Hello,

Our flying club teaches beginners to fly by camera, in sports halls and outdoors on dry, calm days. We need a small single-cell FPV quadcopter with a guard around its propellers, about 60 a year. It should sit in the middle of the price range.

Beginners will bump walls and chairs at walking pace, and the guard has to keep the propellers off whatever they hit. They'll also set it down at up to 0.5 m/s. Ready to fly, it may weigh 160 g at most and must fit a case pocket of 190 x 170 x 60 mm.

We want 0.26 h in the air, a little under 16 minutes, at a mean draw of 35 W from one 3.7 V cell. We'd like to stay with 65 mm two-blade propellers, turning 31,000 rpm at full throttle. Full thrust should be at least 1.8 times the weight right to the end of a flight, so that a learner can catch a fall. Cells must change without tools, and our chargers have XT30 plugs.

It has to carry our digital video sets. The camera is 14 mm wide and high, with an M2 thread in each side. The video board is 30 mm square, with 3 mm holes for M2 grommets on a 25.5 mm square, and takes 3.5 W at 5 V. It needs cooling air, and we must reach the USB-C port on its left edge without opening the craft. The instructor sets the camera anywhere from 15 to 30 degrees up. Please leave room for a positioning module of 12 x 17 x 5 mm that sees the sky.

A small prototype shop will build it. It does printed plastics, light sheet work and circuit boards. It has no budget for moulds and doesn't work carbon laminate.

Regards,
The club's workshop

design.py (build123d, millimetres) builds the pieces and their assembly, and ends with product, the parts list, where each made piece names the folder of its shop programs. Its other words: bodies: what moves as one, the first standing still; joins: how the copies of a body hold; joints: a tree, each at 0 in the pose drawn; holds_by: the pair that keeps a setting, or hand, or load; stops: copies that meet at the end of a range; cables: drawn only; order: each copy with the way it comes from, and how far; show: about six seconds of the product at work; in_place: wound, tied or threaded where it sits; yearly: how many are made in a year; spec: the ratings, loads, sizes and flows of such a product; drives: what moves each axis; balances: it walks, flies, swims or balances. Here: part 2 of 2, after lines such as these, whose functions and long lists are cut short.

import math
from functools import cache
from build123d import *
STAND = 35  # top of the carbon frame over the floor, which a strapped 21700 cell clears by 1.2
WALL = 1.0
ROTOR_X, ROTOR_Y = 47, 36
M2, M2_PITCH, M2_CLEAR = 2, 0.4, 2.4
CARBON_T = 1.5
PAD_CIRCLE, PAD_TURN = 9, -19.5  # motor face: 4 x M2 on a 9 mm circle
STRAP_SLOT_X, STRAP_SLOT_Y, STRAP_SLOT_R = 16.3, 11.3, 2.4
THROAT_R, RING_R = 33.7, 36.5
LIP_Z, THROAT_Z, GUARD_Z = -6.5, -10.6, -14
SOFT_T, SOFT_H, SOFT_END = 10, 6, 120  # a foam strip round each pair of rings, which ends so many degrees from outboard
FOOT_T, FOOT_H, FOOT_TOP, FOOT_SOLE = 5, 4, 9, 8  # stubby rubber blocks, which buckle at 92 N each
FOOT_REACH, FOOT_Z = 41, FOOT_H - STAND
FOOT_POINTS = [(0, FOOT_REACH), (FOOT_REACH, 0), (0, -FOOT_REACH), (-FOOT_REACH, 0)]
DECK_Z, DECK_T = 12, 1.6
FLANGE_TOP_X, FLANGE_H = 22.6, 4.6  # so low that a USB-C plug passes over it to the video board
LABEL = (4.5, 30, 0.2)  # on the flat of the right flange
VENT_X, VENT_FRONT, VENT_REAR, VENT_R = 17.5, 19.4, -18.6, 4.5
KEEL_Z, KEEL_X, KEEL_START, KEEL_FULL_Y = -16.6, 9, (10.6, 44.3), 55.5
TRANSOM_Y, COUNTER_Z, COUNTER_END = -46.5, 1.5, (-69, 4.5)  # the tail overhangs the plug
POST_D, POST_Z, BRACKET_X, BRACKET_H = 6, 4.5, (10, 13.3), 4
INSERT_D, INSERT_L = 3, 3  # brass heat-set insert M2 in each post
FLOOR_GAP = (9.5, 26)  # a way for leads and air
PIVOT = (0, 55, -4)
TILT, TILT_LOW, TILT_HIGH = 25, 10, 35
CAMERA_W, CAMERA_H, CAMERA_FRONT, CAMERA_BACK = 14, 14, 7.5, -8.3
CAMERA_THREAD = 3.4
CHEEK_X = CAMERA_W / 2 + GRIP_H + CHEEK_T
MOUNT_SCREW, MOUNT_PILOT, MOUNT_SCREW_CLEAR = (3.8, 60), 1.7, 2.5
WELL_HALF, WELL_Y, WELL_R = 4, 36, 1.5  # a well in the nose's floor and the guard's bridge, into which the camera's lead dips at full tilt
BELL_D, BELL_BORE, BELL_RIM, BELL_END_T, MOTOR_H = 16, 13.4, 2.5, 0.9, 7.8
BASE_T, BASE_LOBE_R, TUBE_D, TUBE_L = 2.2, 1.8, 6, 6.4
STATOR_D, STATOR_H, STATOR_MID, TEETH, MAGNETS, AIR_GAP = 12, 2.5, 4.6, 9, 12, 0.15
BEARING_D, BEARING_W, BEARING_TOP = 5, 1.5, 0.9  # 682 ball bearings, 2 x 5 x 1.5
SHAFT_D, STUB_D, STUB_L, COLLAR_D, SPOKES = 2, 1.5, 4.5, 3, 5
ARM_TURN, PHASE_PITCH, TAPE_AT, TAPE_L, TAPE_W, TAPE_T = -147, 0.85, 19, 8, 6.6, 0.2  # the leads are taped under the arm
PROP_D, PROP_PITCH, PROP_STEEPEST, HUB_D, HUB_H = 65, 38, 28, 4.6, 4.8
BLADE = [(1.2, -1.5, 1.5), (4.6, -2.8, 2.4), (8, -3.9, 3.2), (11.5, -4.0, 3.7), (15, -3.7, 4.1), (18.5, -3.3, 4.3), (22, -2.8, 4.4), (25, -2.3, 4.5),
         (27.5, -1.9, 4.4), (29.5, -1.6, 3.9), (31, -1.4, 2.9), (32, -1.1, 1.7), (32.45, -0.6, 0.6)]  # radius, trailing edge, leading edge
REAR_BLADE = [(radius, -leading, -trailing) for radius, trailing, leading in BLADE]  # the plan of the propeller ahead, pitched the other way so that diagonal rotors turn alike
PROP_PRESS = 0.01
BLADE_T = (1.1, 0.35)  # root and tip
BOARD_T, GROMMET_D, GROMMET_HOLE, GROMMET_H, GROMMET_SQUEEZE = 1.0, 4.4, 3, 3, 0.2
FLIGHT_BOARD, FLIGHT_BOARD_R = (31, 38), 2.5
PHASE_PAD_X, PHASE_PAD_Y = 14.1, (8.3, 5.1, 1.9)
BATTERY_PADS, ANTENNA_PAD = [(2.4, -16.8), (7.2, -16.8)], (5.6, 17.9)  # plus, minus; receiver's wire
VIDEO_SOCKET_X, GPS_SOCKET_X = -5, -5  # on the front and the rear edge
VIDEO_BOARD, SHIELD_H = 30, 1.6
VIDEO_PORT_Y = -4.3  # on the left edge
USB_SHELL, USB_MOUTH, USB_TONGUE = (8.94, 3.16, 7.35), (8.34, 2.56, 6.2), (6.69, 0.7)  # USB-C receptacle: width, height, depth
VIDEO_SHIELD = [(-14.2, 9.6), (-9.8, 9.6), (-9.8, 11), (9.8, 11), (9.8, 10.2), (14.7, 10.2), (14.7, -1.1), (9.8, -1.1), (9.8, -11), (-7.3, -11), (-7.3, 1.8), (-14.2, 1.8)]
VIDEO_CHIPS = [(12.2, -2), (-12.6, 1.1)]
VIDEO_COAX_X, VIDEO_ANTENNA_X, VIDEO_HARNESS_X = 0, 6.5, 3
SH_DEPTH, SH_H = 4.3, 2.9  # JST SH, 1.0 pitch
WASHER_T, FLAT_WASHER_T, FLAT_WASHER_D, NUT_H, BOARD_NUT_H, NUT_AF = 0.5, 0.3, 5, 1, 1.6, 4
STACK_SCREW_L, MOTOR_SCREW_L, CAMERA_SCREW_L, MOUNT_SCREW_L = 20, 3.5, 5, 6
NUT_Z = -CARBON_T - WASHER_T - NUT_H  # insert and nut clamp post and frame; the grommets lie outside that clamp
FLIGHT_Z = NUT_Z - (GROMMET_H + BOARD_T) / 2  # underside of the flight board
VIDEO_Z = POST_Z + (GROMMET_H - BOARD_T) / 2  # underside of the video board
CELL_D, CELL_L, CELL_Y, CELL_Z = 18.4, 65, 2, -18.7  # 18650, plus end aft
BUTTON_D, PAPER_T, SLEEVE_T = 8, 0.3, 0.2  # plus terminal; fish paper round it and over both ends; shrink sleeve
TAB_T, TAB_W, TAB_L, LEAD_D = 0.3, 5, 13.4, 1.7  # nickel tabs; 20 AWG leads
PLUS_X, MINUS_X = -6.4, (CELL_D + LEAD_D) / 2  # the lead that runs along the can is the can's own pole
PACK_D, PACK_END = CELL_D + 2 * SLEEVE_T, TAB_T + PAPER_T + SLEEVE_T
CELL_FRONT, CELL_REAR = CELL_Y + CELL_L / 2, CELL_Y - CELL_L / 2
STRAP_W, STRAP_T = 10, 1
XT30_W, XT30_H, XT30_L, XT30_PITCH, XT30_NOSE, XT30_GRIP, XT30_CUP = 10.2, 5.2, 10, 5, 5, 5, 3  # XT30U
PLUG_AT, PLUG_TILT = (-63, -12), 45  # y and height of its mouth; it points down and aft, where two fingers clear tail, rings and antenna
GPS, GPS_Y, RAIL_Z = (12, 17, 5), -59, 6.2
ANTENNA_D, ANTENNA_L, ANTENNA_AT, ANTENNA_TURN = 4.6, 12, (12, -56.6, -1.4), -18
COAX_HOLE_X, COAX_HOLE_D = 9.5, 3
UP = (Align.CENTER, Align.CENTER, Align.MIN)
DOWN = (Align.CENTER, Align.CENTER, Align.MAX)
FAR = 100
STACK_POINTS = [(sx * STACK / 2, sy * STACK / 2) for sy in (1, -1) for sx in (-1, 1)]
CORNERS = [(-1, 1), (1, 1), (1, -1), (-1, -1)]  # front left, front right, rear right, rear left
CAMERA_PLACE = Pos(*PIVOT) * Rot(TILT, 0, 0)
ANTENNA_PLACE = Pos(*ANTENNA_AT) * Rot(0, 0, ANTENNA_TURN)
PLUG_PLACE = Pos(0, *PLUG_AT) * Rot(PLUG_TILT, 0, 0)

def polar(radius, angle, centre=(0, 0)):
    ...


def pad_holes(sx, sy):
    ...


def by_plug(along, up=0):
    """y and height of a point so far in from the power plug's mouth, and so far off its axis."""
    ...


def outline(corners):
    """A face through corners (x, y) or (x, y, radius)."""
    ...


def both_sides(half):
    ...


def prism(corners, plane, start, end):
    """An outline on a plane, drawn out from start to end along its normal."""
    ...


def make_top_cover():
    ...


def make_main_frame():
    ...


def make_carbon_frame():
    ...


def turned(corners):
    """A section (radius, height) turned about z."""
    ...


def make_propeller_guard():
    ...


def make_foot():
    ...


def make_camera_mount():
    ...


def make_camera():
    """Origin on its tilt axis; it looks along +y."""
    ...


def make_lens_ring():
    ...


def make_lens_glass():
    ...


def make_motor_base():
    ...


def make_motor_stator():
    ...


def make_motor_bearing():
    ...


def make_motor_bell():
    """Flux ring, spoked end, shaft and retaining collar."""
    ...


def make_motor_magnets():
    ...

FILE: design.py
def clockwise_propeller(rows):
    """Origin on its seat at the bell. It turns clockwise as seen from above and blows downward; the blades lie along y."""
    sections = []
    for radius, trailing, leading in rows:
        angle = math.radians(min(math.degrees(math.atan(PROP_PITCH / (2 * math.pi * radius))), PROP_STEEPEST))
        chord = (leading - trailing) / math.cos(angle)
        thick = min(BLADE_T[0] + (BLADE_T[1] - BLADE_T[0]) * radius / (PROP_D / 2), chord / 4)
        plane = Plane(((leading + trailing) / 2, radius, -HUB_H / 2), x_dir=(math.cos(angle), 0, math.sin(angle)), z_dir=(0, -1, 0))
        with BuildSketch(plane) as section:
            with BuildLine():
                Bezier((-chord / 2, 0), (0, thick * 1.4), (chord / 2, thick * 1.1), (chord / 2, 0))
                Bezier((chord / 2, 0), (chord / 2, -thick * 0.5), (0, thick * 0.3), (-chord / 2, 0))
            make_face()
        sections.append(section.sketch.face())
    with BuildPart() as propeller:
        blade = loft(sections, mode=Mode.PRIVATE)
        with PolarLocations(0, 2):
            add(blade)
        Cylinder(HUB_D / 2, HUB_H, align=DOWN)
        Cylinder((STUB_D - PROP_PRESS) / 2, HUB_H, align=DOWN, mode=Mode.SUBTRACT)
    return propeller.part


def anticlockwise_propeller(rows):
    with BuildPart() as propeller:
        add(mirror(clockwise_propeller(rows), about=Plane.YZ, mode=Mode.PRIVATE))
    return propeller.part


def make_propeller_cw():
    return clockwise_propeller(BLADE)


def make_propeller_ccw():
    return anticlockwise_propeller(BLADE)


def make_rear_propeller_cw():
    return clockwise_propeller(REAR_BLADE)


def make_rear_propeller_ccw():
    return anticlockwise_propeller(REAR_BLADE)


def board_blank(width, length, radius):
    with BuildPart() as board:
        with BuildSketch():
            RectangleRounded(width, length, radius)
            with Locations(*STACK_POINTS):
                Circle(GROMMET_HOLE / 2, mode=Mode.SUBTRACT)
        extrude(amount=BOARD_T)
    return board.part


def make_flight_board():
    return board_blank(*FLIGHT_BOARD, FLIGHT_BOARD_R)


def make_video_board():
    edge = VIDEO_BOARD / 2
    with BuildPart() as board:
        add(board_blank(VIDEO_BOARD, VIDEO_BOARD, 2))
        add(prism(VIDEO_SHIELD, Plane.XY, BOARD_T, BOARD_T + SHIELD_H))
        add(prism(both_sides([(9.5, 8.5), (9.5, -11)]), Plane.XY, -SHIELD_H, 0))
        with Locations(*((x, y, BOARD_T) for x, y in VIDEO_CHIPS)):
            Box(0.7, 1.1, 0.5, align=UP)
        with Locations((VIDEO_COAX_X, edge - 1.5, BOARD_T)):  # camera lead's socket
            Box(7, 3, 1.6, align=UP)
        with Locations((VIDEO_ANTENNA_X, 1.6 - edge, BOARD_T)):  # U.FL socket with its plug
            Cylinder(1.3, 2, align=UP)
    return board.part


def make_signal_socket(ways=6):
    """JST SH side entry, with its plug in it; the leads leave toward +y."""
    with BuildPart() as socket:
        Box(ways + 2, SH_DEPTH, SH_H, align=(Align.CENTER, Align.MAX, Align.MIN))
        with Locations((0, 0, 0.3)):
            Box(ways + 1, 1.5, SH_H - 0.6, align=(Align.CENTER, Align.MIN, Align.MIN))
    return socket.part


def make_video_port():
    width, height, depth = USB_SHELL
    with BuildPart() as port:
        with BuildSketch(Plane.YZ):
            with Locations((0, height / 2)):
                SlotOverall(width, height)
        extrude(amount=depth)
        with BuildSketch(Plane.YZ):
            with Locations((0, height / 2)):
                SlotOverall(*USB_MOUTH[:2])
                Rectangle(*USB_TONGUE, mode=Mode.SUBTRACT)
        extrude(amount=USB_MOUTH[2], mode=Mode.SUBTRACT)
    return port.part


def make_video_antenna():
    with BuildPart() as sleeve:
        with BuildSketch(Plane.XZ):
            Circle(ANTENNA_D / 2)
        extrude(amount=ANTENNA_L)
        fillet(sleeve.edges().filter_by(GeomType.CIRCLE), 1)
    return sleeve.part


def make_positioning_module():
    with BuildPart() as module:
        Box(*GPS[:2], GPS[2] / 2, align=UP)
        with Locations((0, -2, GPS[2] / 2)):
            Box(GPS[0], GPS[0], GPS[2] / 2, align=UP)  # ceramic patch
    return module.part


def make_grommet():
    flange = (GROMMET_H - BOARD_T) / 2
    return turned([(M2 / 2, 0), (GROMMET_D / 2, 0, 0.3), (GROMMET_D / 2, flange), (GROMMET_HOLE / 2, flange), (GROMMET_HOLE / 2, flange + BOARD_T),
                   (GROMMET_D / 2, flange + BOARD_T), (GROMMET_D / 2, GROMMET_H, 0.3), (M2 / 2, GROMMET_H)])


def make_cell():
    """Along z from its minus end."""
    shoulder = CELL_L - PAPER_T
    return turned([(0, 0), (CELL_D / 2, 0, 0.5), (CELL_D / 2, shoulder, 0.5), (BUTTON_D / 2, shoulder), (BUTTON_D / 2, CELL_L), (0, CELL_L)])


def make_cell_tab():
    with BuildPart() as tab:
        with BuildSketch():
            SlotOverall(TAB_L, TAB_W)
        extrude(amount=TAB_T)
    return tab.part


def make_insulating_ring():
    """On the can's rim, under the plus tab."""
    return turned([(BUTTON_D / 2 + 0.2, 0), (CELL_D / 2, 0), (CELL_D / 2, PAPER_T), (BUTTON_D / 2 + 0.2, PAPER_T)])


def make_pack_sleeve():
    """Shrunk over the cell, its tabs and the minus lead, and over a paper disc at each end; both leads leave at the plus end."""
    lean = math.degrees(math.acos((CELL_D - LEAD_D) / 2 / MINUS_X))
    with BuildPart() as sleeve:
        for grow, beyond, mode in ((SLEEVE_T, PACK_END, Mode.ADD), (0, TAB_T, Mode.SUBTRACT)):
            can, lead = CELL_D / 2 + grow, LEAD_D / 2 + grow
            with BuildSketch(Plane.XY.offset(-beyond)):
                with BuildLine():
                    round_can = ThreePointArc(polar(can, lean), (-can, 0), polar(can, -lean))
                    round_lead = ThreePointArc(polar(lead, lean, (MINUS_X, 0)), (MINUS_X + lead, 0), polar(lead, -lean, (MINUS_X, 0)))
                    for end in (0, 1):
                        Line(round_can @ end, round_lead @ end)
                make_face()
            extrude(amount=CELL_L + 2 * beyond, mode=mode)
        with Locations((PLUS_X, 0, CELL_L), (MINUS_X, 0, CELL_L)):
            Cylinder(LEAD_D / 2, FAR, align=UP, mode=Mode.SUBTRACT)
    return sleeve.part


def make_battery_strap():
    """Over the carbon, down through its slots, round the guard's wings and the pack."""
    wing = (STRAP_SLOT_X, GUARD_Z)
    reach = math.dist(wing, (0, CELL_Z))
    touch = polar(PACK_D / 2, math.degrees(math.atan2(wing[1] - CELL_Z, wing[0]) - math.acos(PACK_D / 2 / reach)), (0, CELL_Z))
    with BuildPart() as strap:
        with BuildSketch(Plane.XZ) as bundle:
            with BuildLine():
                Polyline(*both_sides([touch, wing, (STRAP_SLOT_X, 0)]))
                ThreePointArc(touch, (0, CELL_Z - PACK_D / 2), (-touch[0], touch[1]))
            inside = make_face()
            offset(amount=STRAP_T)
            with BuildLine():  # the lap of hook and loop
                CenterArc((0, CELL_Z), PACK_D / 2 + STRAP_T * 1.4, -140, 100)
            trace(line_width=STRAP_T)
            add(inside, mode=Mode.SUBTRACT)
        extrude(amount=STRAP_W / 2, both=True)
    return strap.part


def xt30_section(shrink=0):
    w, h = XT30_W / 2 - shrink, XT30_H / 2 - shrink
    return [(-w, -h, 0.4), (w - 1.3, -h), (w, 1.3 - h), (w, h - 1.3), (w - 1.3, h), (-w, h, 0.4)]


def make_power_plug():
    """XT30U with pins; origin in its mouth, which faces -y."""
    with BuildPart() as plug:
        add(prism(xt30_section(), Plane.XZ, -XT30_L, 0))
        add(prism(xt30_section(0.6), Plane.XZ, -XT30_NOSE - 0.2, 0), mode=Mode.SUBTRACT)
        with BuildSketch(Plane.XZ.offset(-0.5)):
            with GridLocations(XT30_PITCH, 0, 2, 1):
                Circle(1)
        extrude(amount=0.5 - XT30_L - XT30_CUP)
    return plug.part


def make_battery_plug():
    """XT30U with sockets; origin on its shoulder."""
    with BuildPart() as plug:
        add(prism(xt30_section(), Plane.XZ, 0, XT30_GRIP))
        add(prism(xt30_section(0.7), Plane.XZ, -XT30_NOSE, 0))
        with BuildSketch(Plane.XZ):
            with GridLocations(XT30_PITCH, 0, 2, 1):
                Circle(0.99)
        extrude(amount=-XT30_NOSE, mode=Mode.SUBTRACT)
        with BuildSketch(Plane.XZ.offset(XT30_GRIP)):
            with GridLocations(XT30_PITCH, 0, 2, 1):
                Circle(1)
        extrude(amount=XT30_CUP)
    return plug.part


def make_pan_screw(length, d=M2, head_d=4, head_h=1.6, point=0.25):
    with BuildPart() as screw:
        add(turned([(0, -length), (d / 2 - min(point, d / 2 - 0.2), -length), (d / 2, point - length), (d / 2, 0), (head_d / 2, 0), (head_d / 2, head_h, 0.8), (0, head_h)]))
        with BuildSketch(Plane.XY.offset(head_h)):
            Rectangle(2.6, 0.5)
            Rectangle(0.5, 2.6)
        extrude(amount=-1.1, mode=Mode.SUBTRACT)
    return screw.part


def make_motor_screw():
    with BuildPart() as screw:
        add(turned([(0, -MOTOR_SCREW_L), (M2 / 2 - 0.25, -MOTOR_SCREW_L), (M2 / 2, 0.25 - MOTOR_SCREW_L), (M2 / 2, 0), (1.75, 0), (1.75, 1.3, 0.8), (0, 1.3)]))
        with BuildSketch(Plane.XY.offset(1.3)):
            RegularPolygon(0.65, 6, major_radius=False)
        extrude(amount=-0.9, mode=Mode.SUBTRACT)
    return screw.part


def make_nut(height):
    with BuildPart() as nut:
        with BuildSketch():
            RegularPolygon(NUT_AF / 2, 6, major_radius=False)
        extrude(amount=height)
        add(turned([(M2 / 2, 0), (NUT_AF / 2, 0), (NUT_AF * 0.6, 0.3), (NUT_AF * 0.6, height - 0.3), (NUT_AF / 2, height), (M2 / 2, height)]), mode=Mode.INTERSECT)
    return nut.part


def make_insert():
    return turned([(M2 / 2, -INSERT_L), (INSERT_D / 2, -INSERT_L), (INSERT_D / 2, 0), (M2 / 2, 0)])


def make_flat_washer():
    return turned([(1.1, 0), (FLAT_WASHER_D / 2, 0), (FLAT_WASHER_D / 2, FLAT_WASHER_T), (1.1, FLAT_WASHER_T)])


def make_lead_tape():
    """Under an arm that runs along x, over its three leads."""
    half = [(TAPE_W / 2, 0), (2.2 * PHASE_PITCH, 0), (1.5 * PHASE_PITCH, -0.9)]
    with BuildPart() as tape:
        add(prism(both_sides([*reversed(half), *((y, z - TAPE_T) for y, z in half)]), Plane.YZ, -TAPE_L / 2, TAPE_L / 2))
    return tape.part


def make_soft_rim():
    """A foam strip round the outer side of the two right rings; origin midway between their axes."""
    end_x, end_y = polar(FAR, SOFT_END, (0, ROTOR_Y))
    with BuildPart() as rim:
        with BuildSketch():
            SlotCenterToCenter(2 * ROTOR_Y, 2 * (RING_R + SOFT_T), rotation=90)
            SlotCenterToCenter(2 * ROTOR_Y, 2 * RING_R, rotation=90, mode=Mode.SUBTRACT)
            add(outline([(0, ROTOR_Y), (end_x, end_y), (-FAR, end_y), (-FAR, -end_y), (end_x, -end_y), (0, -ROTOR_Y)]), mode=Mode.SUBTRACT)
        extrude(amount=SOFT_H)
    return rim.part


def make_warning_label():
    with BuildPart() as label:
        Box(*LABEL, align=UP)
    return label.part


def make_lock_washer():
    with BuildPart() as washer:
        with BuildSketch():
            Circle(2.2)
            Circle(1.05, mode=Mode.SUBTRACT)
            Rectangle(3, 0.2, align=(Align.MIN, Align.CENTER), mode=Mode.SUBTRACT)
        extrude(amount=WASHER_T)
    return washer.part


if __name__ == "__main__":
    body = Pos(0, 0, STAND)
    motors = [body * Pos(sx * ROTOR_X, sy * ROTOR_Y, -CARBON_T) for sx, sy in CORNERS]
    clocked = [place * Rot(0, 0, sx * sy * PAD_TURN) for place, (sx, sy) in zip(motors, CORNERS)]
    seats = [place * Pos(0, 0, -MOTOR_H) for place in motors]
    stack = [body * Pos(x, y) for x, y in STACK_POINTS]
    lens = body * CAMERA_PLACE * Pos(0, CAMERA_FRONT, 0) * Rot(-90, 0, 0)
    cheeks = [body * Pos(side * CHEEK_X, *PIVOT[1:]) * Rot(0, side * 90, 0) for side in (-1, 1)]
    video = body * Pos(0, 0, VIDEO_Z)
    cell = body * Pos(0, CELL_FRONT, CELL_Z) * Rot(90, 0, 0)
    plug = body * PLUG_PLACE
    base, stator, bearing, bell, magnets = make_motor_base(), make_motor_stator(), make_motor_bearing(), make_motor_bell(), make_motor_magnets()
    foot, grommet, tab, nut, washer = make_foot(), make_grommet(), make_cell_tab(), make_nut(NUT_H), make_lock_washer()
    board_nut, insert, flat_washer, tape = make_nut(BOARD_NUT_H), make_insert(), make_flat_washer(), make_lead_tape()
    stack_screw, camera_screw, motor_screw = make_pan_screw(STACK_SCREW_L), make_pan_screw(CAMERA_SCREW_L), make_motor_screw()
    mount_screw = make_pan_screw(MOUNT_SCREW_L, 2.2, 4.2, 1.8, 1.7)
    soft_rim = make_soft_rim()
    assembly = Compound(children=[
        body * make_carbon_frame(),  # Carbon frame-1
        body * make_main_frame(),  # Main frame-1
        body * make_top_cover(),  # Top cover-1
        body * make_propeller_guard(),  # Propeller guard-1
        *[body * Pos(x, y + FOOT_T / 2, FOOT_Z) * Rot(90, 0, 0) * foot for x, y in FOOT_POINTS],  # Foot
        *[body * Pos(side * ROTOR_X, 0, GUARD_Z) * Rot(0, 0, 90 - side * 90) * soft_rim for side in (-1, 1)],  # Soft rim
        body * Pos((VENT_X + FLANGE_TOP_X) / 2, 0, FLANGE_H) * make_warning_label(),  # Warning label-1
        body * Pos(*PIVOT) * make_camera_mount(),  # Camera mount-1
        body * CAMERA_PLACE * make_camera(),  # Camera-1
        lens * make_lens_ring(),  # Lens ring-1
        lens * make_lens_glass(),  # Lens glass-1
        *[place * Pos(0, 0, FLAT_WASHER_T + WASHER_T) * camera_screw for place in cheeks],  # Camera screw
        *[place * flat_washer for place in cheeks],  # Camera washer
        *[body * Pos(side * MOUNT_SCREW[0], MOUNT_SCREW[1], KEEL_Z) * Rot(180, 0, 0) * mount_screw for side in (-1, 1)],  # Mount screw
        *[place * base for place in clocked],  # Motor base
        *[place * stator for place in clocked],  # Motor stator
        *[place * Pos(0, 0, z) * bearing for place in motors for z in (-BEARING_TOP - BEARING_W, -TUBE_L)],  # Motor bearing
        *[place * bell for place in clocked],  # Motor bell
        *[place * magnets for place in clocked],  # Motor magnets
        *[body * Pos(x, y) * motor_screw for sx, sy in CORNERS for x, y in pad_holes(sx, sy)],  # Motor screw
        *[place * Rot(0, 0, sx * sy * ARM_TURN) * Pos(sx * TAPE_AT, 0) * tape for place, (sx, sy) in zip(motors, CORNERS)],  # Lead tape
        seats[0] * make_propeller_cw(),  # Propeller CW-1
        seats[1] * make_propeller_ccw(),  # Propeller CCW-1
        seats[2] * make_rear_propeller_cw(),  # Rear propeller CW-1
        seats[3] * make_rear_propeller_ccw(),  # Rear propeller CCW-1
        body * Pos(0, 0, FLIGHT_Z) * make_flight_board(),  # Flight board-1
        video * make_video_board(),  # Video board-1
        video * Pos(-VIDEO_BOARD / 2, VIDEO_PORT_Y, BOARD_T) * make_video_port(),  # Video data port-1
        video * Pos(VIDEO_HARNESS_X, VIDEO_BOARD / 2 - 1, 0) * Rot(0, 180, 0) * make_signal_socket(),  # Video harness socket-1
        body * ANTENNA_PLACE * make_video_antenna(),  # Video antenna-1
        body * Pos(0, GPS_Y, COUNTER_Z + WALL) * make_positioning_module(),  # Positioning module-1
        *[place * Pos(0, 0, z) * grommet for z in (POST_Z, NUT_Z - GROMMET_H) for place in stack],  # Grommet
        *[place * Pos(0, 0, DECK_Z) * stack_screw for place in stack],  # Stack screw
        *[place * washer for place in (*(place * Pos(0, 0, NUT_Z + NUT_H) for place in stack), *(place * Pos(0, 0, FLAT_WASHER_T) for place in cheeks))],  # Lock washer
        *[place * Pos(0, 0, POST_Z) * insert for place in stack],  # Post insert
        *[place * Pos(0, 0, NUT_Z) * nut for place in stack],  # Stack nut
        *[place * Pos(0, 0, NUT_Z - GROMMET_H - BOARD_NUT_H) * board_nut for place in stack],  # Board nut
        cell * make_cell(),  # Battery cell-1
        *[cell * Pos(x, 0, z) * tab for x, z in ((MINUS_X - TAB_L / 2, -TAB_T), (PLUS_X + TAB_L / 2 - LEAD_D, CELL_L))],  # Cell tab
        cell * Pos(0, 0, CELL_L - PAPER_T) * make_insulating_ring(),  # Insulating ring-1
        cell * make_pack_sleeve(),  # Pack sleeve-1
        body * make_battery_strap(),  # Battery strap-1
        plug * make_power_plug(),  # Power plug-1
        plug * make_battery_plug(),  # Battery plug-1
    ])


def at(x, y, height):
    return [round(x, 2), round(y, 2), round(STAND + height, 2)]


def cable(d, finish, *way):
    """way: x, y, height and the direction there, on the frame."""
    return {"d": d, "finish": finish, "through": [["frame", at(*p[:3]), list(p[3])] for p in way]}


def phase_lead(sx, sy, k):
    """From the motor's base along the underside of the arm, and round the board's edge to its open lower face, where the iron reaches it."""
    inward = PAD_TURN - 135
    start = polar(TUBE_D / 2 + 0.8, inward, polar(PHASE_PITCH * (k - 1), inward + 90, (ROTOR_X, ROTOR_Y)))
    along_arm = (*polar(1, ARM_TURN), 0)
    edge, layer = FLIGHT_BOARD[0] / 2 + PHASE_PITCH, FLIGHT_Z - 0.8 - PHASE_PITCH * k
    way = [(*start, -CARBON_T - BASE_T / 2, (*polar(1, inward), 0)),
           (*polar(13, ARM_TURN, polar(PHASE_PITCH * (k - 1), ARM_TURN + 90, (ROTOR_X, ROTOR_Y))), -CARBON_T - 0.5, along_arm),
           (*polar(25, ARM_TURN, polar(PHASE_PITCH * (k - 1), ARM_TURN + 90, (ROTOR_X, ROTOR_Y))), -CARBON_T - 0.5, along_arm),
           (edge + 0.9 + PHASE_PITCH * k, 14.2 - 0.3 * k, FLIGHT_Z + BOARD_T, (-0.45, -0.7, -0.55)),
           (edge - 1 + 0.3 * k, 10.4, layer, (-0.55, -0.8, -0.15))]
    if k:
        way.append((PHASE_PAD_X + 0.2 * k, PHASE_PAD_Y[k] + 1.9 + 0.9 * k, layer, (-0.15, -1, 0)))
    way.append((PHASE_PAD_X, PHASE_PAD_Y[k], FLIGHT_Z - 0.3, (0, -0.7, 0.7) if k else (-0.45, -0.8, 0.35)))
    return cable(0.75, "black rubber", *((sx * x, sy * y, h, (sx * u, sy * v, w)) for x, y, h, (u, v, w) in way))


def copies(name, *numbers):
    return [f"{name}-{n}" for n in numbers]


AFT, AHEAD = (0, -1, 0), (0, 1, 0)
FROM_ABOVE, FROM_BELOW = {"from": [0, 0, 1], "travel": 40}, {"from": [0, 0, -1], "travel": 40}
FOUR = (1, 2, 3, 4)
ROTORS = ["front left rotor", "front right rotor", "rear right rotor", "rear left rotor"]
PROPELLERS = ["Propeller CW-1", "Propeller CCW-1", "Rear propeller CW-1", "Rear propeller CCW-1"]
BOARD_TOP, BOARD_END = FLIGHT_Z + BOARD_T, FLIGHT_BOARD[1] / 2
OUT_OF_PLUG = (0, *polar(-1, PLUG_TILT))
CUP_IN, CUP_OUT = by_plug(XT30_L + XT30_CUP), by_plug(-XT30_GRIP - XT30_CUP)
LOOP_R = 6  # of the pack's leads behind their plug
LOOP_AT = polar(LOOP_R, PLUG_TILT - 90, CUP_OUT)
COAX_EXIT = (CAMERA_PLACE * Pos(0, CAMERA_BACK, 4)).position
RED, GRAPHITE, CHAMPAGNE, NICKEL = "#fb5a4b plastic", "#4b4b48 plastic", "#e6e1c6 anodised", "#e6e1c6 nickel"
MOTOR = "brushless outrunner motor 1202.5, 13000 KV, 3.7 V 6 A, shaft 1.5, sensorless"
CAMERA = "digital FPV camera 1080p, 14 mm nano class"
VIDEO = "digital video transmitter 5.8 GHz, 5 V 3.5 W, 25.5 x 25.5"
BATTERY = "Li-ion battery 1S, one 18650 cell, 3.7 V 3.0 Ah 30 A, with welded tabs, 20 AWG leads and shrink sleeve"
product = {
    "name": "Guarded single-cell FPV quadcopter drone",
    "yearly": 60,
    "pieces": {
        "Carbon frame": {"folder": "carbon_frame", "material": "aluminium 7075-T6", "finish": "#605f58 anodised"},
        "Main frame": {"folder": "main_frame", "material": "PA12", "finish": RED},
        "Top cover": {"folder": "top_cover", "material": "PA12", "finish": RED},
        "Propeller guard": {"folder": "propeller_guard", "material": "PA12", "finish": GRAPHITE},
        "Foot": {"folder": "foot", "material": "rubber EPDM", "finish": "black rubber"},  # 80 Shore A
        "Camera mount": {"folder": "camera_mount", "material": "PA12", "finish": "#d8d8d4 plastic"},
        "Flight board": {"folder": "flight_board", "material": "FR4", "finish": "black plastic"},
        "Camera": {"bought": CAMERA, "material": "ABS", "finish": "#8c8c88 plastic", "grams": 1.6,
                   "threads": [{"male": False, "d": M2, "pitch": M2_PITCH, "from": [side * CAMERA_W / 2, 0, 0], "to": [side * (CAMERA_W / 2 - CAMERA_THREAD), 0, 0]} for side in (-1, 1)]},
        "Lens ring": {"bought": CAMERA, "material": "ABS", "finish": "#3a3a38 plastic", "grams": 0.02},
        "Lens glass": {"bought": CAMERA, "material": "glass", "finish": "#f4f1e0 glass", "grams": 0.02},
        "Camera screw": {"bought": "ISO7045 M2x5", "finish": "blackened steel"},
        "Camera washer": {"bought": "ISO7089 M2", "finish": "blackened steel"},
        "Mount screw": {"bought": "TAPPING 2.2x6", "finish": "blackened steel"},
        "Motor base": {"bought": MOTOR, "material": "aluminium 7075", "finish": CHAMPAGNE, "grams": 0.5,
                       "threads": [{"male": False, "d": M2, "pitch": M2_PITCH, "from": [*polar(PAD_CIRCLE / 2, 90 * k), 0], "to": [*polar(PAD_CIRCLE / 2, 90 * k), -BASE_T]} for k in range(4)]},

        "Motor stator": {"bought": MOTOR, "material": "copper on silicon steel", "finish": "copper", "grams": 1.6},
        "Motor bearing": {"bought": MOTOR, "material": "bearing steel", "finish": "steel", "grams": 0.15},
        "Motor bell": {"bought": MOTOR, "material": "aluminium and steel", "finish": CHAMPAGNE, "grams": 1.6},
        "Motor magnets": {"bought": MOTOR, "material": "neodymium", "finish": "nickel", "grams": 0.4},
        "Motor screw": {"bought": "button head socket screw M2 x 3.5, 10.9, zinc flake, with thread lock patch", "material": "steel", "finish": "#605f58 zinc flake", "grams": 0.12,
                        "threads": [{"male": True, "d": M2, "pitch": M2_PITCH, "from": [0, 0, 0], "to": [0, 0, -MOTOR_SCREW_L]}]},
        "Lead tape": {"bought": "self-adhesive cloth tape, 8 wide", "material": "fabric", "finish": "black fabric", "grams": 0.02},
        "Propeller CW": {"bought": "two-blade propeller 65 mm, pitch 38, clockwise, bore 1.5", "material": "PC", "finish": "#6b6b6b plastic", "grams": 0.5},
        "Propeller CCW": {"bought": "two-blade propeller 65 mm, pitch 38, anticlockwise, bore 1.5", "material": "PC", "finish": "#6b6b6b plastic", "grams": 0.5},
        "Rear propeller CW": {"bought": "two-blade propeller 65 mm, swept-back tips, pitch 38, clockwise, bore 1.5", "material": "PC", "finish": "#6b6b6b plastic", "grams": 0.5},
        "Rear propeller CCW": {"bought": "two-blade propeller 65 mm, swept-back tips, pitch 38, anticlockwise, bore 1.5", "material": "PC", "finish": "#6b6b6b plastic", "grams": 0.5},
        "Video board": {"bought": VIDEO, "material": "FR4", "finish": "#5b5a54 plastic", "grams": 5.2},
        "Video data port": {"bought": VIDEO, "material": "stainless steel 304", "finish": NICKEL, "grams": 0.3},
        "Video harness socket": {"bought": VIDEO, "material": "PA6", "finish": "#ebe6d6 plastic", "grams": 0.2},
        "Video antenna": {"bought": "video dipole antenna 5.8 GHz in a soft sleeve, U.FL lead", "material": "TPE", "finish": "#444644 plastic", "grams": 0.6},
        "Positioning module": {"bought": "GNSS module M10 with patch antenna 12 x 17, 5 V 0.15 W", "material": "FR4", "finish": "#c9b79a plastic", "grams": 2.6},
        "Grommet": {"bought": "silicone damping grommet M2, for a 3 mm hole in a 1 mm board", "material": "silicone", "finish": "black rubber", "grams": 0.04},
        "Stack screw": {"bought": "ISO7045 M2x20", "finish": NICKEL},
        "Lock washer": {"bought": "spring lock washer M2, DIN 127 B, 2.1 x 4.4 x 0.5", "material": "spring steel", "finish": "zinc steel", "grams": 0.04},
        "Post insert": {"bought": "INSERT M2x3"},
        "Stack nut": {"bought": "ISO4035 M2"},
        "Board nut": {"bought": "nylon nut M2, DIN 934", "material": "PA6", "finish": "black plastic", "grams": 0.02,
                      "threads": [{"male": False, "d": M2, "pitch": M2_PITCH, "from": [0, 0, 0], "to": [0, 0, BOARD_NUT_H]}]},
        "Battery cell": {"bought": BATTERY, "material": "steel", "finish": "#3f7f5a plastic", "grams": 46},
        "Cell tab": {"bought": BATTERY, "material": "nickel", "finish": "nickel", "grams": 0.1},
        "Insulating ring": {"bought": BATTERY, "material": "card", "finish": "#5f7f6a plastic", "grams": 0.05},
        "Pack sleeve": {"bought": BATTERY, "material": "PVC", "finish": "#3f7f5a plastic", "grams": 0.9},
        "Battery strap": {"bought": "hook-and-loop battery strap 10 x 130", "material": "fabric", "finish": "black fabric", "grams": 1.2},
        "Soft rim": {"bought": "self-adhesive polyethylene foam strip, 10 thick, 6 wide, 250 long, 30 kg/m3", "material": "PE foam", "finish": "black rubber", "grams": 0.44},
        "Warning label": {"bought": "self-adhesive polyester label 4.5 x 30, printed DISARM FIRST", "material": "PET", "finish": "yellow plastic", "grams": 0.02},
        "Power plug": {"bought": "XT30U-M power plug, 30 A", "material": "PA6", "finish": "yellow plastic", "grams": 0.9},
        "Battery plug": {"bought": "XT30U-F power plug, 30 A", "material": "PA6", "finish": "yellow plastic", "grams": 1.0},
    },
    "bodies": {
        "frame": ["Carbon frame-1"],
        **{rotor: [f"Motor bell-{n}", f"Motor magnets-{n}", propeller] for n, rotor, propeller in zip(FOUR, ROTORS, PROPELLERS)},
        "camera": ["Camera-1", "Lens ring-1", "Lens glass-1", *copies("Camera screw", 1, 2)],
    },
    "joins": [
        *([propeller, f"Motor bell-{n}", "press"] for n, propeller in zip(FOUR, PROPELLERS)),
        *([f"Foot-{n}", "Propeller guard-1", "glue"] for n in FOUR),
        *([f"Soft rim-{n}", "Propeller guard-1", "glue"] for n in (1, 2)),
        ["Warning label-1", "Main frame-1", "glue"],
        *([f"Cell tab-{n}", "Battery cell-1", "weld"] for n in (1, 2)),
        *([f"Post insert-{n}", "Main frame-1", "press"] for n in FOUR),  # pressed in hot
        ["Propeller guard-1", "Carbon frame-1", "snap"],
        ["Top cover-1", "Main frame-1", "snap"],
        *([f"Lead tape-{n}", "Carbon frame-1", "glue"] for n in FOUR),
        ["Power plug-1", "Main frame-1", "glue"],  # 200 mm2 of epoxy in shear bear 400 N; parting the plugs takes 30
        ["Battery plug-1", "Power plug-1", "press"],  # held by its sprung contacts and pulled off by hand
        ["Positioning module-1", "Main frame-1", "glue"],  # double-sided tape
        ["Video antenna-1", "Main frame-1", "snap"],
        *(["Battery strap-1", held, "tie"] for held in ("Carbon frame-1", "Propeller guard-1", "Pack sleeve-1")),
    ],
    "joints": [
        *({"name": rotor, "type": "hinge", "on": "frame", "moves": rotor, "at": at(sx * ROTOR_X, sy * ROTOR_Y, -CARBON_T - STATOR_MID), "axis": [0, 0, sx * sy]} for rotor, (sx, sy) in zip(ROTORS, CORNERS)),
        {"name": "camera tilt", "type": "hinge", "on": "frame", "moves": "camera", "at": at(*PIVOT), "axis": [1, 0, 0], "range": [TILT_LOW - TILT, TILT_HIGH - TILT], "holds_by": ["Camera mount-1", "Camera-1"]},
    ],
    "stops": [{"joint": "camera tilt", "at": end - TILT, "between": ["Camera-1", "Camera mount-1"]} for end in (TILT_LOW, TILT_HIGH)],
    # 0.73 mN m per ampere: 3.5 A lasting, 5.9 A at peak; held to 31,000 rpm, which gives 70 g of thrust down to 3.2 V; hovering takes 2.1 mN m
    "drives": [{"joint": rotor, "by": [f"Motor stator-{n}", f"Motor bell-{n}"], "rated": 0.0026, "peak": 0.0043, "speed": 186000, "brake": False} for n, rotor in zip(FOUR, ROTORS)],
    "balances": True,
    # Rails
    #   VBAT   cell, 3.0 to 4.2 V, 9.6 A mean, 23 A peak: 20 AWG leads, XT30 pair, flight board J1, shunt R1, four speed controllers
    #   +5V    step-up converter on the flight board, 1 A, behind a 3 A fuse: video board 0.7 A (J2), positioning module 0.03 A (J3)
    #   +3V0   regulator on the flight board, from the cell or the set-up lead (J4), 0.1 A: processor, inertial sensor, receiver and its oscillator, current amplifier
    # Loads and inputs
    #   each motor: three half bridges with a controller of their own, held to 31,000 rpm, three 28 AWG leads soldered to J11 to J14 from below; rotor position from back EMF, no brake
    #   camera: coaxial lead from the video board; video antenna: coaxial lead from the video board's U.FL socket
    #   video board and positioning module: a four-wire harness each (5 V, ground, serial out and in), drawn as one cable
    #   receiver: a quarter-wave wire that ends free in the nose
    #   cell: no cut-out, which would drop the craft in flight; the processor reads voltage, current and its own temperature and warns the pilot; a hobby charger charges it off the craft
    #   stop: the radio's arming switch or loss of signal turns all bridges off; the XT30 cuts the supply
    "cables": [
        *(phase_lead(sx, sy, k) for sx, sy in CORNERS for k in range(3)),
        *(cable(LEAD_D, finish, (*pad, FLIGHT_Z - LEAD_D / 2, AFT), (pad[0], -BOARD_END - 1, FLIGHT_Z - LEAD_D / 2, AFT), (pad[0] - 1, -FLOOR_GAP[1], -3.4, (-0.2, -1, 0.25)),
                (side * XT30_PITCH / 2, TRANSOM_Y - 2.5, -0.8, AFT), (side * XT30_PITCH / 2, *CUP_IN, OUT_OF_PLUG))
          for pad, side, finish in zip(BATTERY_PADS, (-1, 1), ("red rubber", "black rubber"))),
        *(cable(LEAD_D, finish, *((side * XT30_PITCH / 2, *polar(LOOP_R, PLUG_TILT + turn, LOOP_AT), (0, *polar(1, PLUG_TILT + turn + 90))) for turn in range(90, 226, 45)),
                (x, -FOOT_REACH - FOOT_T, CELL_Z - 1, (0, 1, 0.2)), (x, CELL_REAR - 2 * PACK_END, CELL_Z, AHEAD), (x, end, CELL_Z, AHEAD))
          for side, x, end, finish in ((-1, PLUS_X, CELL_REAR - TAB_T, "red rubber"), (1, MINUS_X, CELL_FRONT, "black rubber"))),
        cable(1.3, "#d9d9d9 rubber", (VIDEO_SOCKET_X, BOARD_END, BOARD_TOP + SH_H / 2, AHEAD), (VIDEO_SOCKET_X, 21, BOARD_TOP + SH_H / 2, AHEAD), ((VIDEO_SOCKET_X + VIDEO_HARNESS_X) / 2, 26.2, 0.75, (1, 0, 0.8)),
              (VIDEO_HARNESS_X, 21, VIDEO_Z - SH_H / 2, AFT), (VIDEO_HARNESS_X, VIDEO_BOARD / 2 + 0.5, VIDEO_Z - SH_H / 2, AFT)),
        cable(1.3, "#d9d9d9 rubber", (GPS_SOCKET_X, -BOARD_END, BOARD_TOP + SH_H / 2, AFT), (GPS_SOCKET_X, -23, -1.6, (0, -1, 0.5)), (-3, -35, 3, (0.1, -1, 0.2)), (-2, GPS_Y + GPS[1] / 2, COUNTER_Z + WALL + 1.2, AFT)),
        {"d": 1.2, "finish": "black rubber", "through": [["camera", at(*COAX_EXIT), [0, *polar(-1, TILT)]], ["frame", at(-3, WELL_Y + 1, -4.5), [-0.7, -1, 0.4]], ["frame", at(-4.5, 34.2, -1.6), [0, -1, 1.5]],
                                                         ["frame", at(0.8, 30.5, 4.8), [2.7, -1, 1.2]], ["frame", at(5, 25, 6.3), [0, -1, 0.3]], ["frame", at(2.2, 19.7, 7.2), [-0.7, -1, 0]],
                                                         ["frame", at(VIDEO_COAX_X, VIDEO_BOARD / 2, VIDEO_Z + BOARD_T + 0.8), list(AFT)]]},
        cable(0.8, "black rubber", (VIDEO_ANTENNA_X, 0.3 - VIDEO_BOARD / 2, VIDEO_Z + BOARD_T + 1.3, AFT), (7.5, -24, 5.5, (0.1, -1, -0.4)), (11.5, -33, 1, (0, -1, -0.4)),
              (COAX_HOLE_X, TRANSOM_Y + 3, ANTENNA_AT[2], AFT), (COAX_HOLE_X + 0.3, TRANSOM_Y - 1, ANTENNA_AT[2], (0.2, -1, 0)),
              (*ANTENNA_AT, (*polar(1, ANTENNA_TURN - 90), 0))),
        cable(0.6, "#d9d9d9 rubber", (*ANTENNA_PAD, BOARD_TOP + 0.3, (0, 1, 0.3)), (9, 26, -2.6, (0.2, 1, 0)), (12.6, 46, -2.6, AHEAD)),
    ],
    "order": [
        {"put": ["Carbon frame-1"]},
        *({"put": [f"Motor base-{n}", f"Motor stator-{n}", *copies("Motor bearing", 2 * n - 1, 2 * n), f"Motor bell-{n}", f"Motor magnets-{n}"], **FROM_BELOW} for n in FOUR),
        {"put": copies("Motor screw", *range(1, 17)), **FROM_ABOVE},
        {"put": copies("Lead tape", *FOUR), **FROM_BELOW},
        {"group": "camera", "steps": [
            {"put": ["Camera mount-1"]},
            {"put": ["Camera-1", "Lens ring-1", "Lens glass-1"], **FROM_ABOVE},
            *({"put": [copy], "from": [side, 0, 0], "travel": 15} for n, side in ((1, -1), (2, 1)) for copy in (f"Camera washer-{n}", f"Lock washer-{n + 4}", f"Camera screw-{n}"))]},
        {"group": "video", "steps": [{"put": ["Video board-1", "Video data port-1", "Video harness socket-1"]}, {"put": copies("Grommet", *FOUR), **FROM_ABOVE}]},
        {"group": "hull", "steps": [
            {"put": ["Main frame-1"]},
            {"put": copies("Post insert", *FOUR), **FROM_ABOVE},
            {"put": ["@camera"], **FROM_ABOVE},
            {"put": copies("Mount screw", 1, 2), **FROM_BELOW},
            {"put": ["Power plug-1"], "from": list(OUT_OF_PLUG), "travel": 25},
            {"put": ["Positioning module-1"], **FROM_ABOVE},
            {"put": ["Video antenna-1"], "from": [*polar(1, ANTENNA_TURN), 0], "travel": 15},
            {"put": ["@video"], **FROM_ABOVE},  # camera, antenna and harness are plugged into it now, with the hull open
            {"put": ["Top cover-1"], **FROM_ABOVE},
            {"put": copies("Stack screw", *FOUR), **FROM_ABOVE},
            {"put": ["Warning label-1"], **FROM_ABOVE}]},
        {"put": ["@hull"], **FROM_ABOVE},
        {"put": copies("Lock washer", *FOUR), **FROM_BELOW},
        {"put": copies("Stack nut", *FOUR), **FROM_BELOW},
        {"group": "flight", "steps": [{"put": ["Flight board-1"]}, {"put": copies("Grommet", 5, 6, 7, 8), **FROM_BELOW}]},
        {"put": ["@flight"], **FROM_BELOW},  # both harnesses are plugged in through the gaps in the hull's floor; motor and power leads are soldered on its lower face
        {"put": copies("Board nut", *FOUR), **FROM_BELOW},
        {"group": "guard", "steps": [{"put": ["Propeller guard-1"]}, *({"put": [f"Foot-{n}"], "from": list(way), "travel": 10} for n, way in zip(FOUR, (AHEAD, AHEAD, AFT, AHEAD))), {"put": copies("Soft rim", 1, 2), **FROM_BELOW}]},
        {"put": ["@guard"], **FROM_BELOW},
        {"put": PROPELLERS, **FROM_BELOW},
        {"put": ["Battery cell-1", *copies("Cell tab", 1, 2), "Insulating ring-1", "Pack sleeve-1"], **FROM_BELOW},
        {"put": ["Battery strap-1"], "in_place": "threaded"},  # it is laid open through the frame's slots before the hull goes on, and only closed here
        {"put": ["Battery plug-1"], "from": list(OUT_OF_PLUG), "travel": 15},
    ],
    "show": [
        {"move": {"camera tilt": TILT_LOW - TILT}, "seconds": 0.6},
        {"move": {"camera tilt": TILT_HIGH - TILT}, "seconds": 0.8},
        {"move": {"camera tilt": 0, **{rotor: 540 for rotor in ROTORS}}, "seconds": 1.2},
        {"move": {rotor: 5400 for rotor in ROTORS}, "seconds": 3.6, "steady": True},
    ],
    # 141 g at most in flight, leads included; 0.26 h at 35 W takes 9.1 of the cell's 11.1 Wh
    "spec": {"size": [187, 165, None], "grams": 141, "volts": 3.7, "watts": 35, "run_hours": 0.26, "rpm": 31000},
}
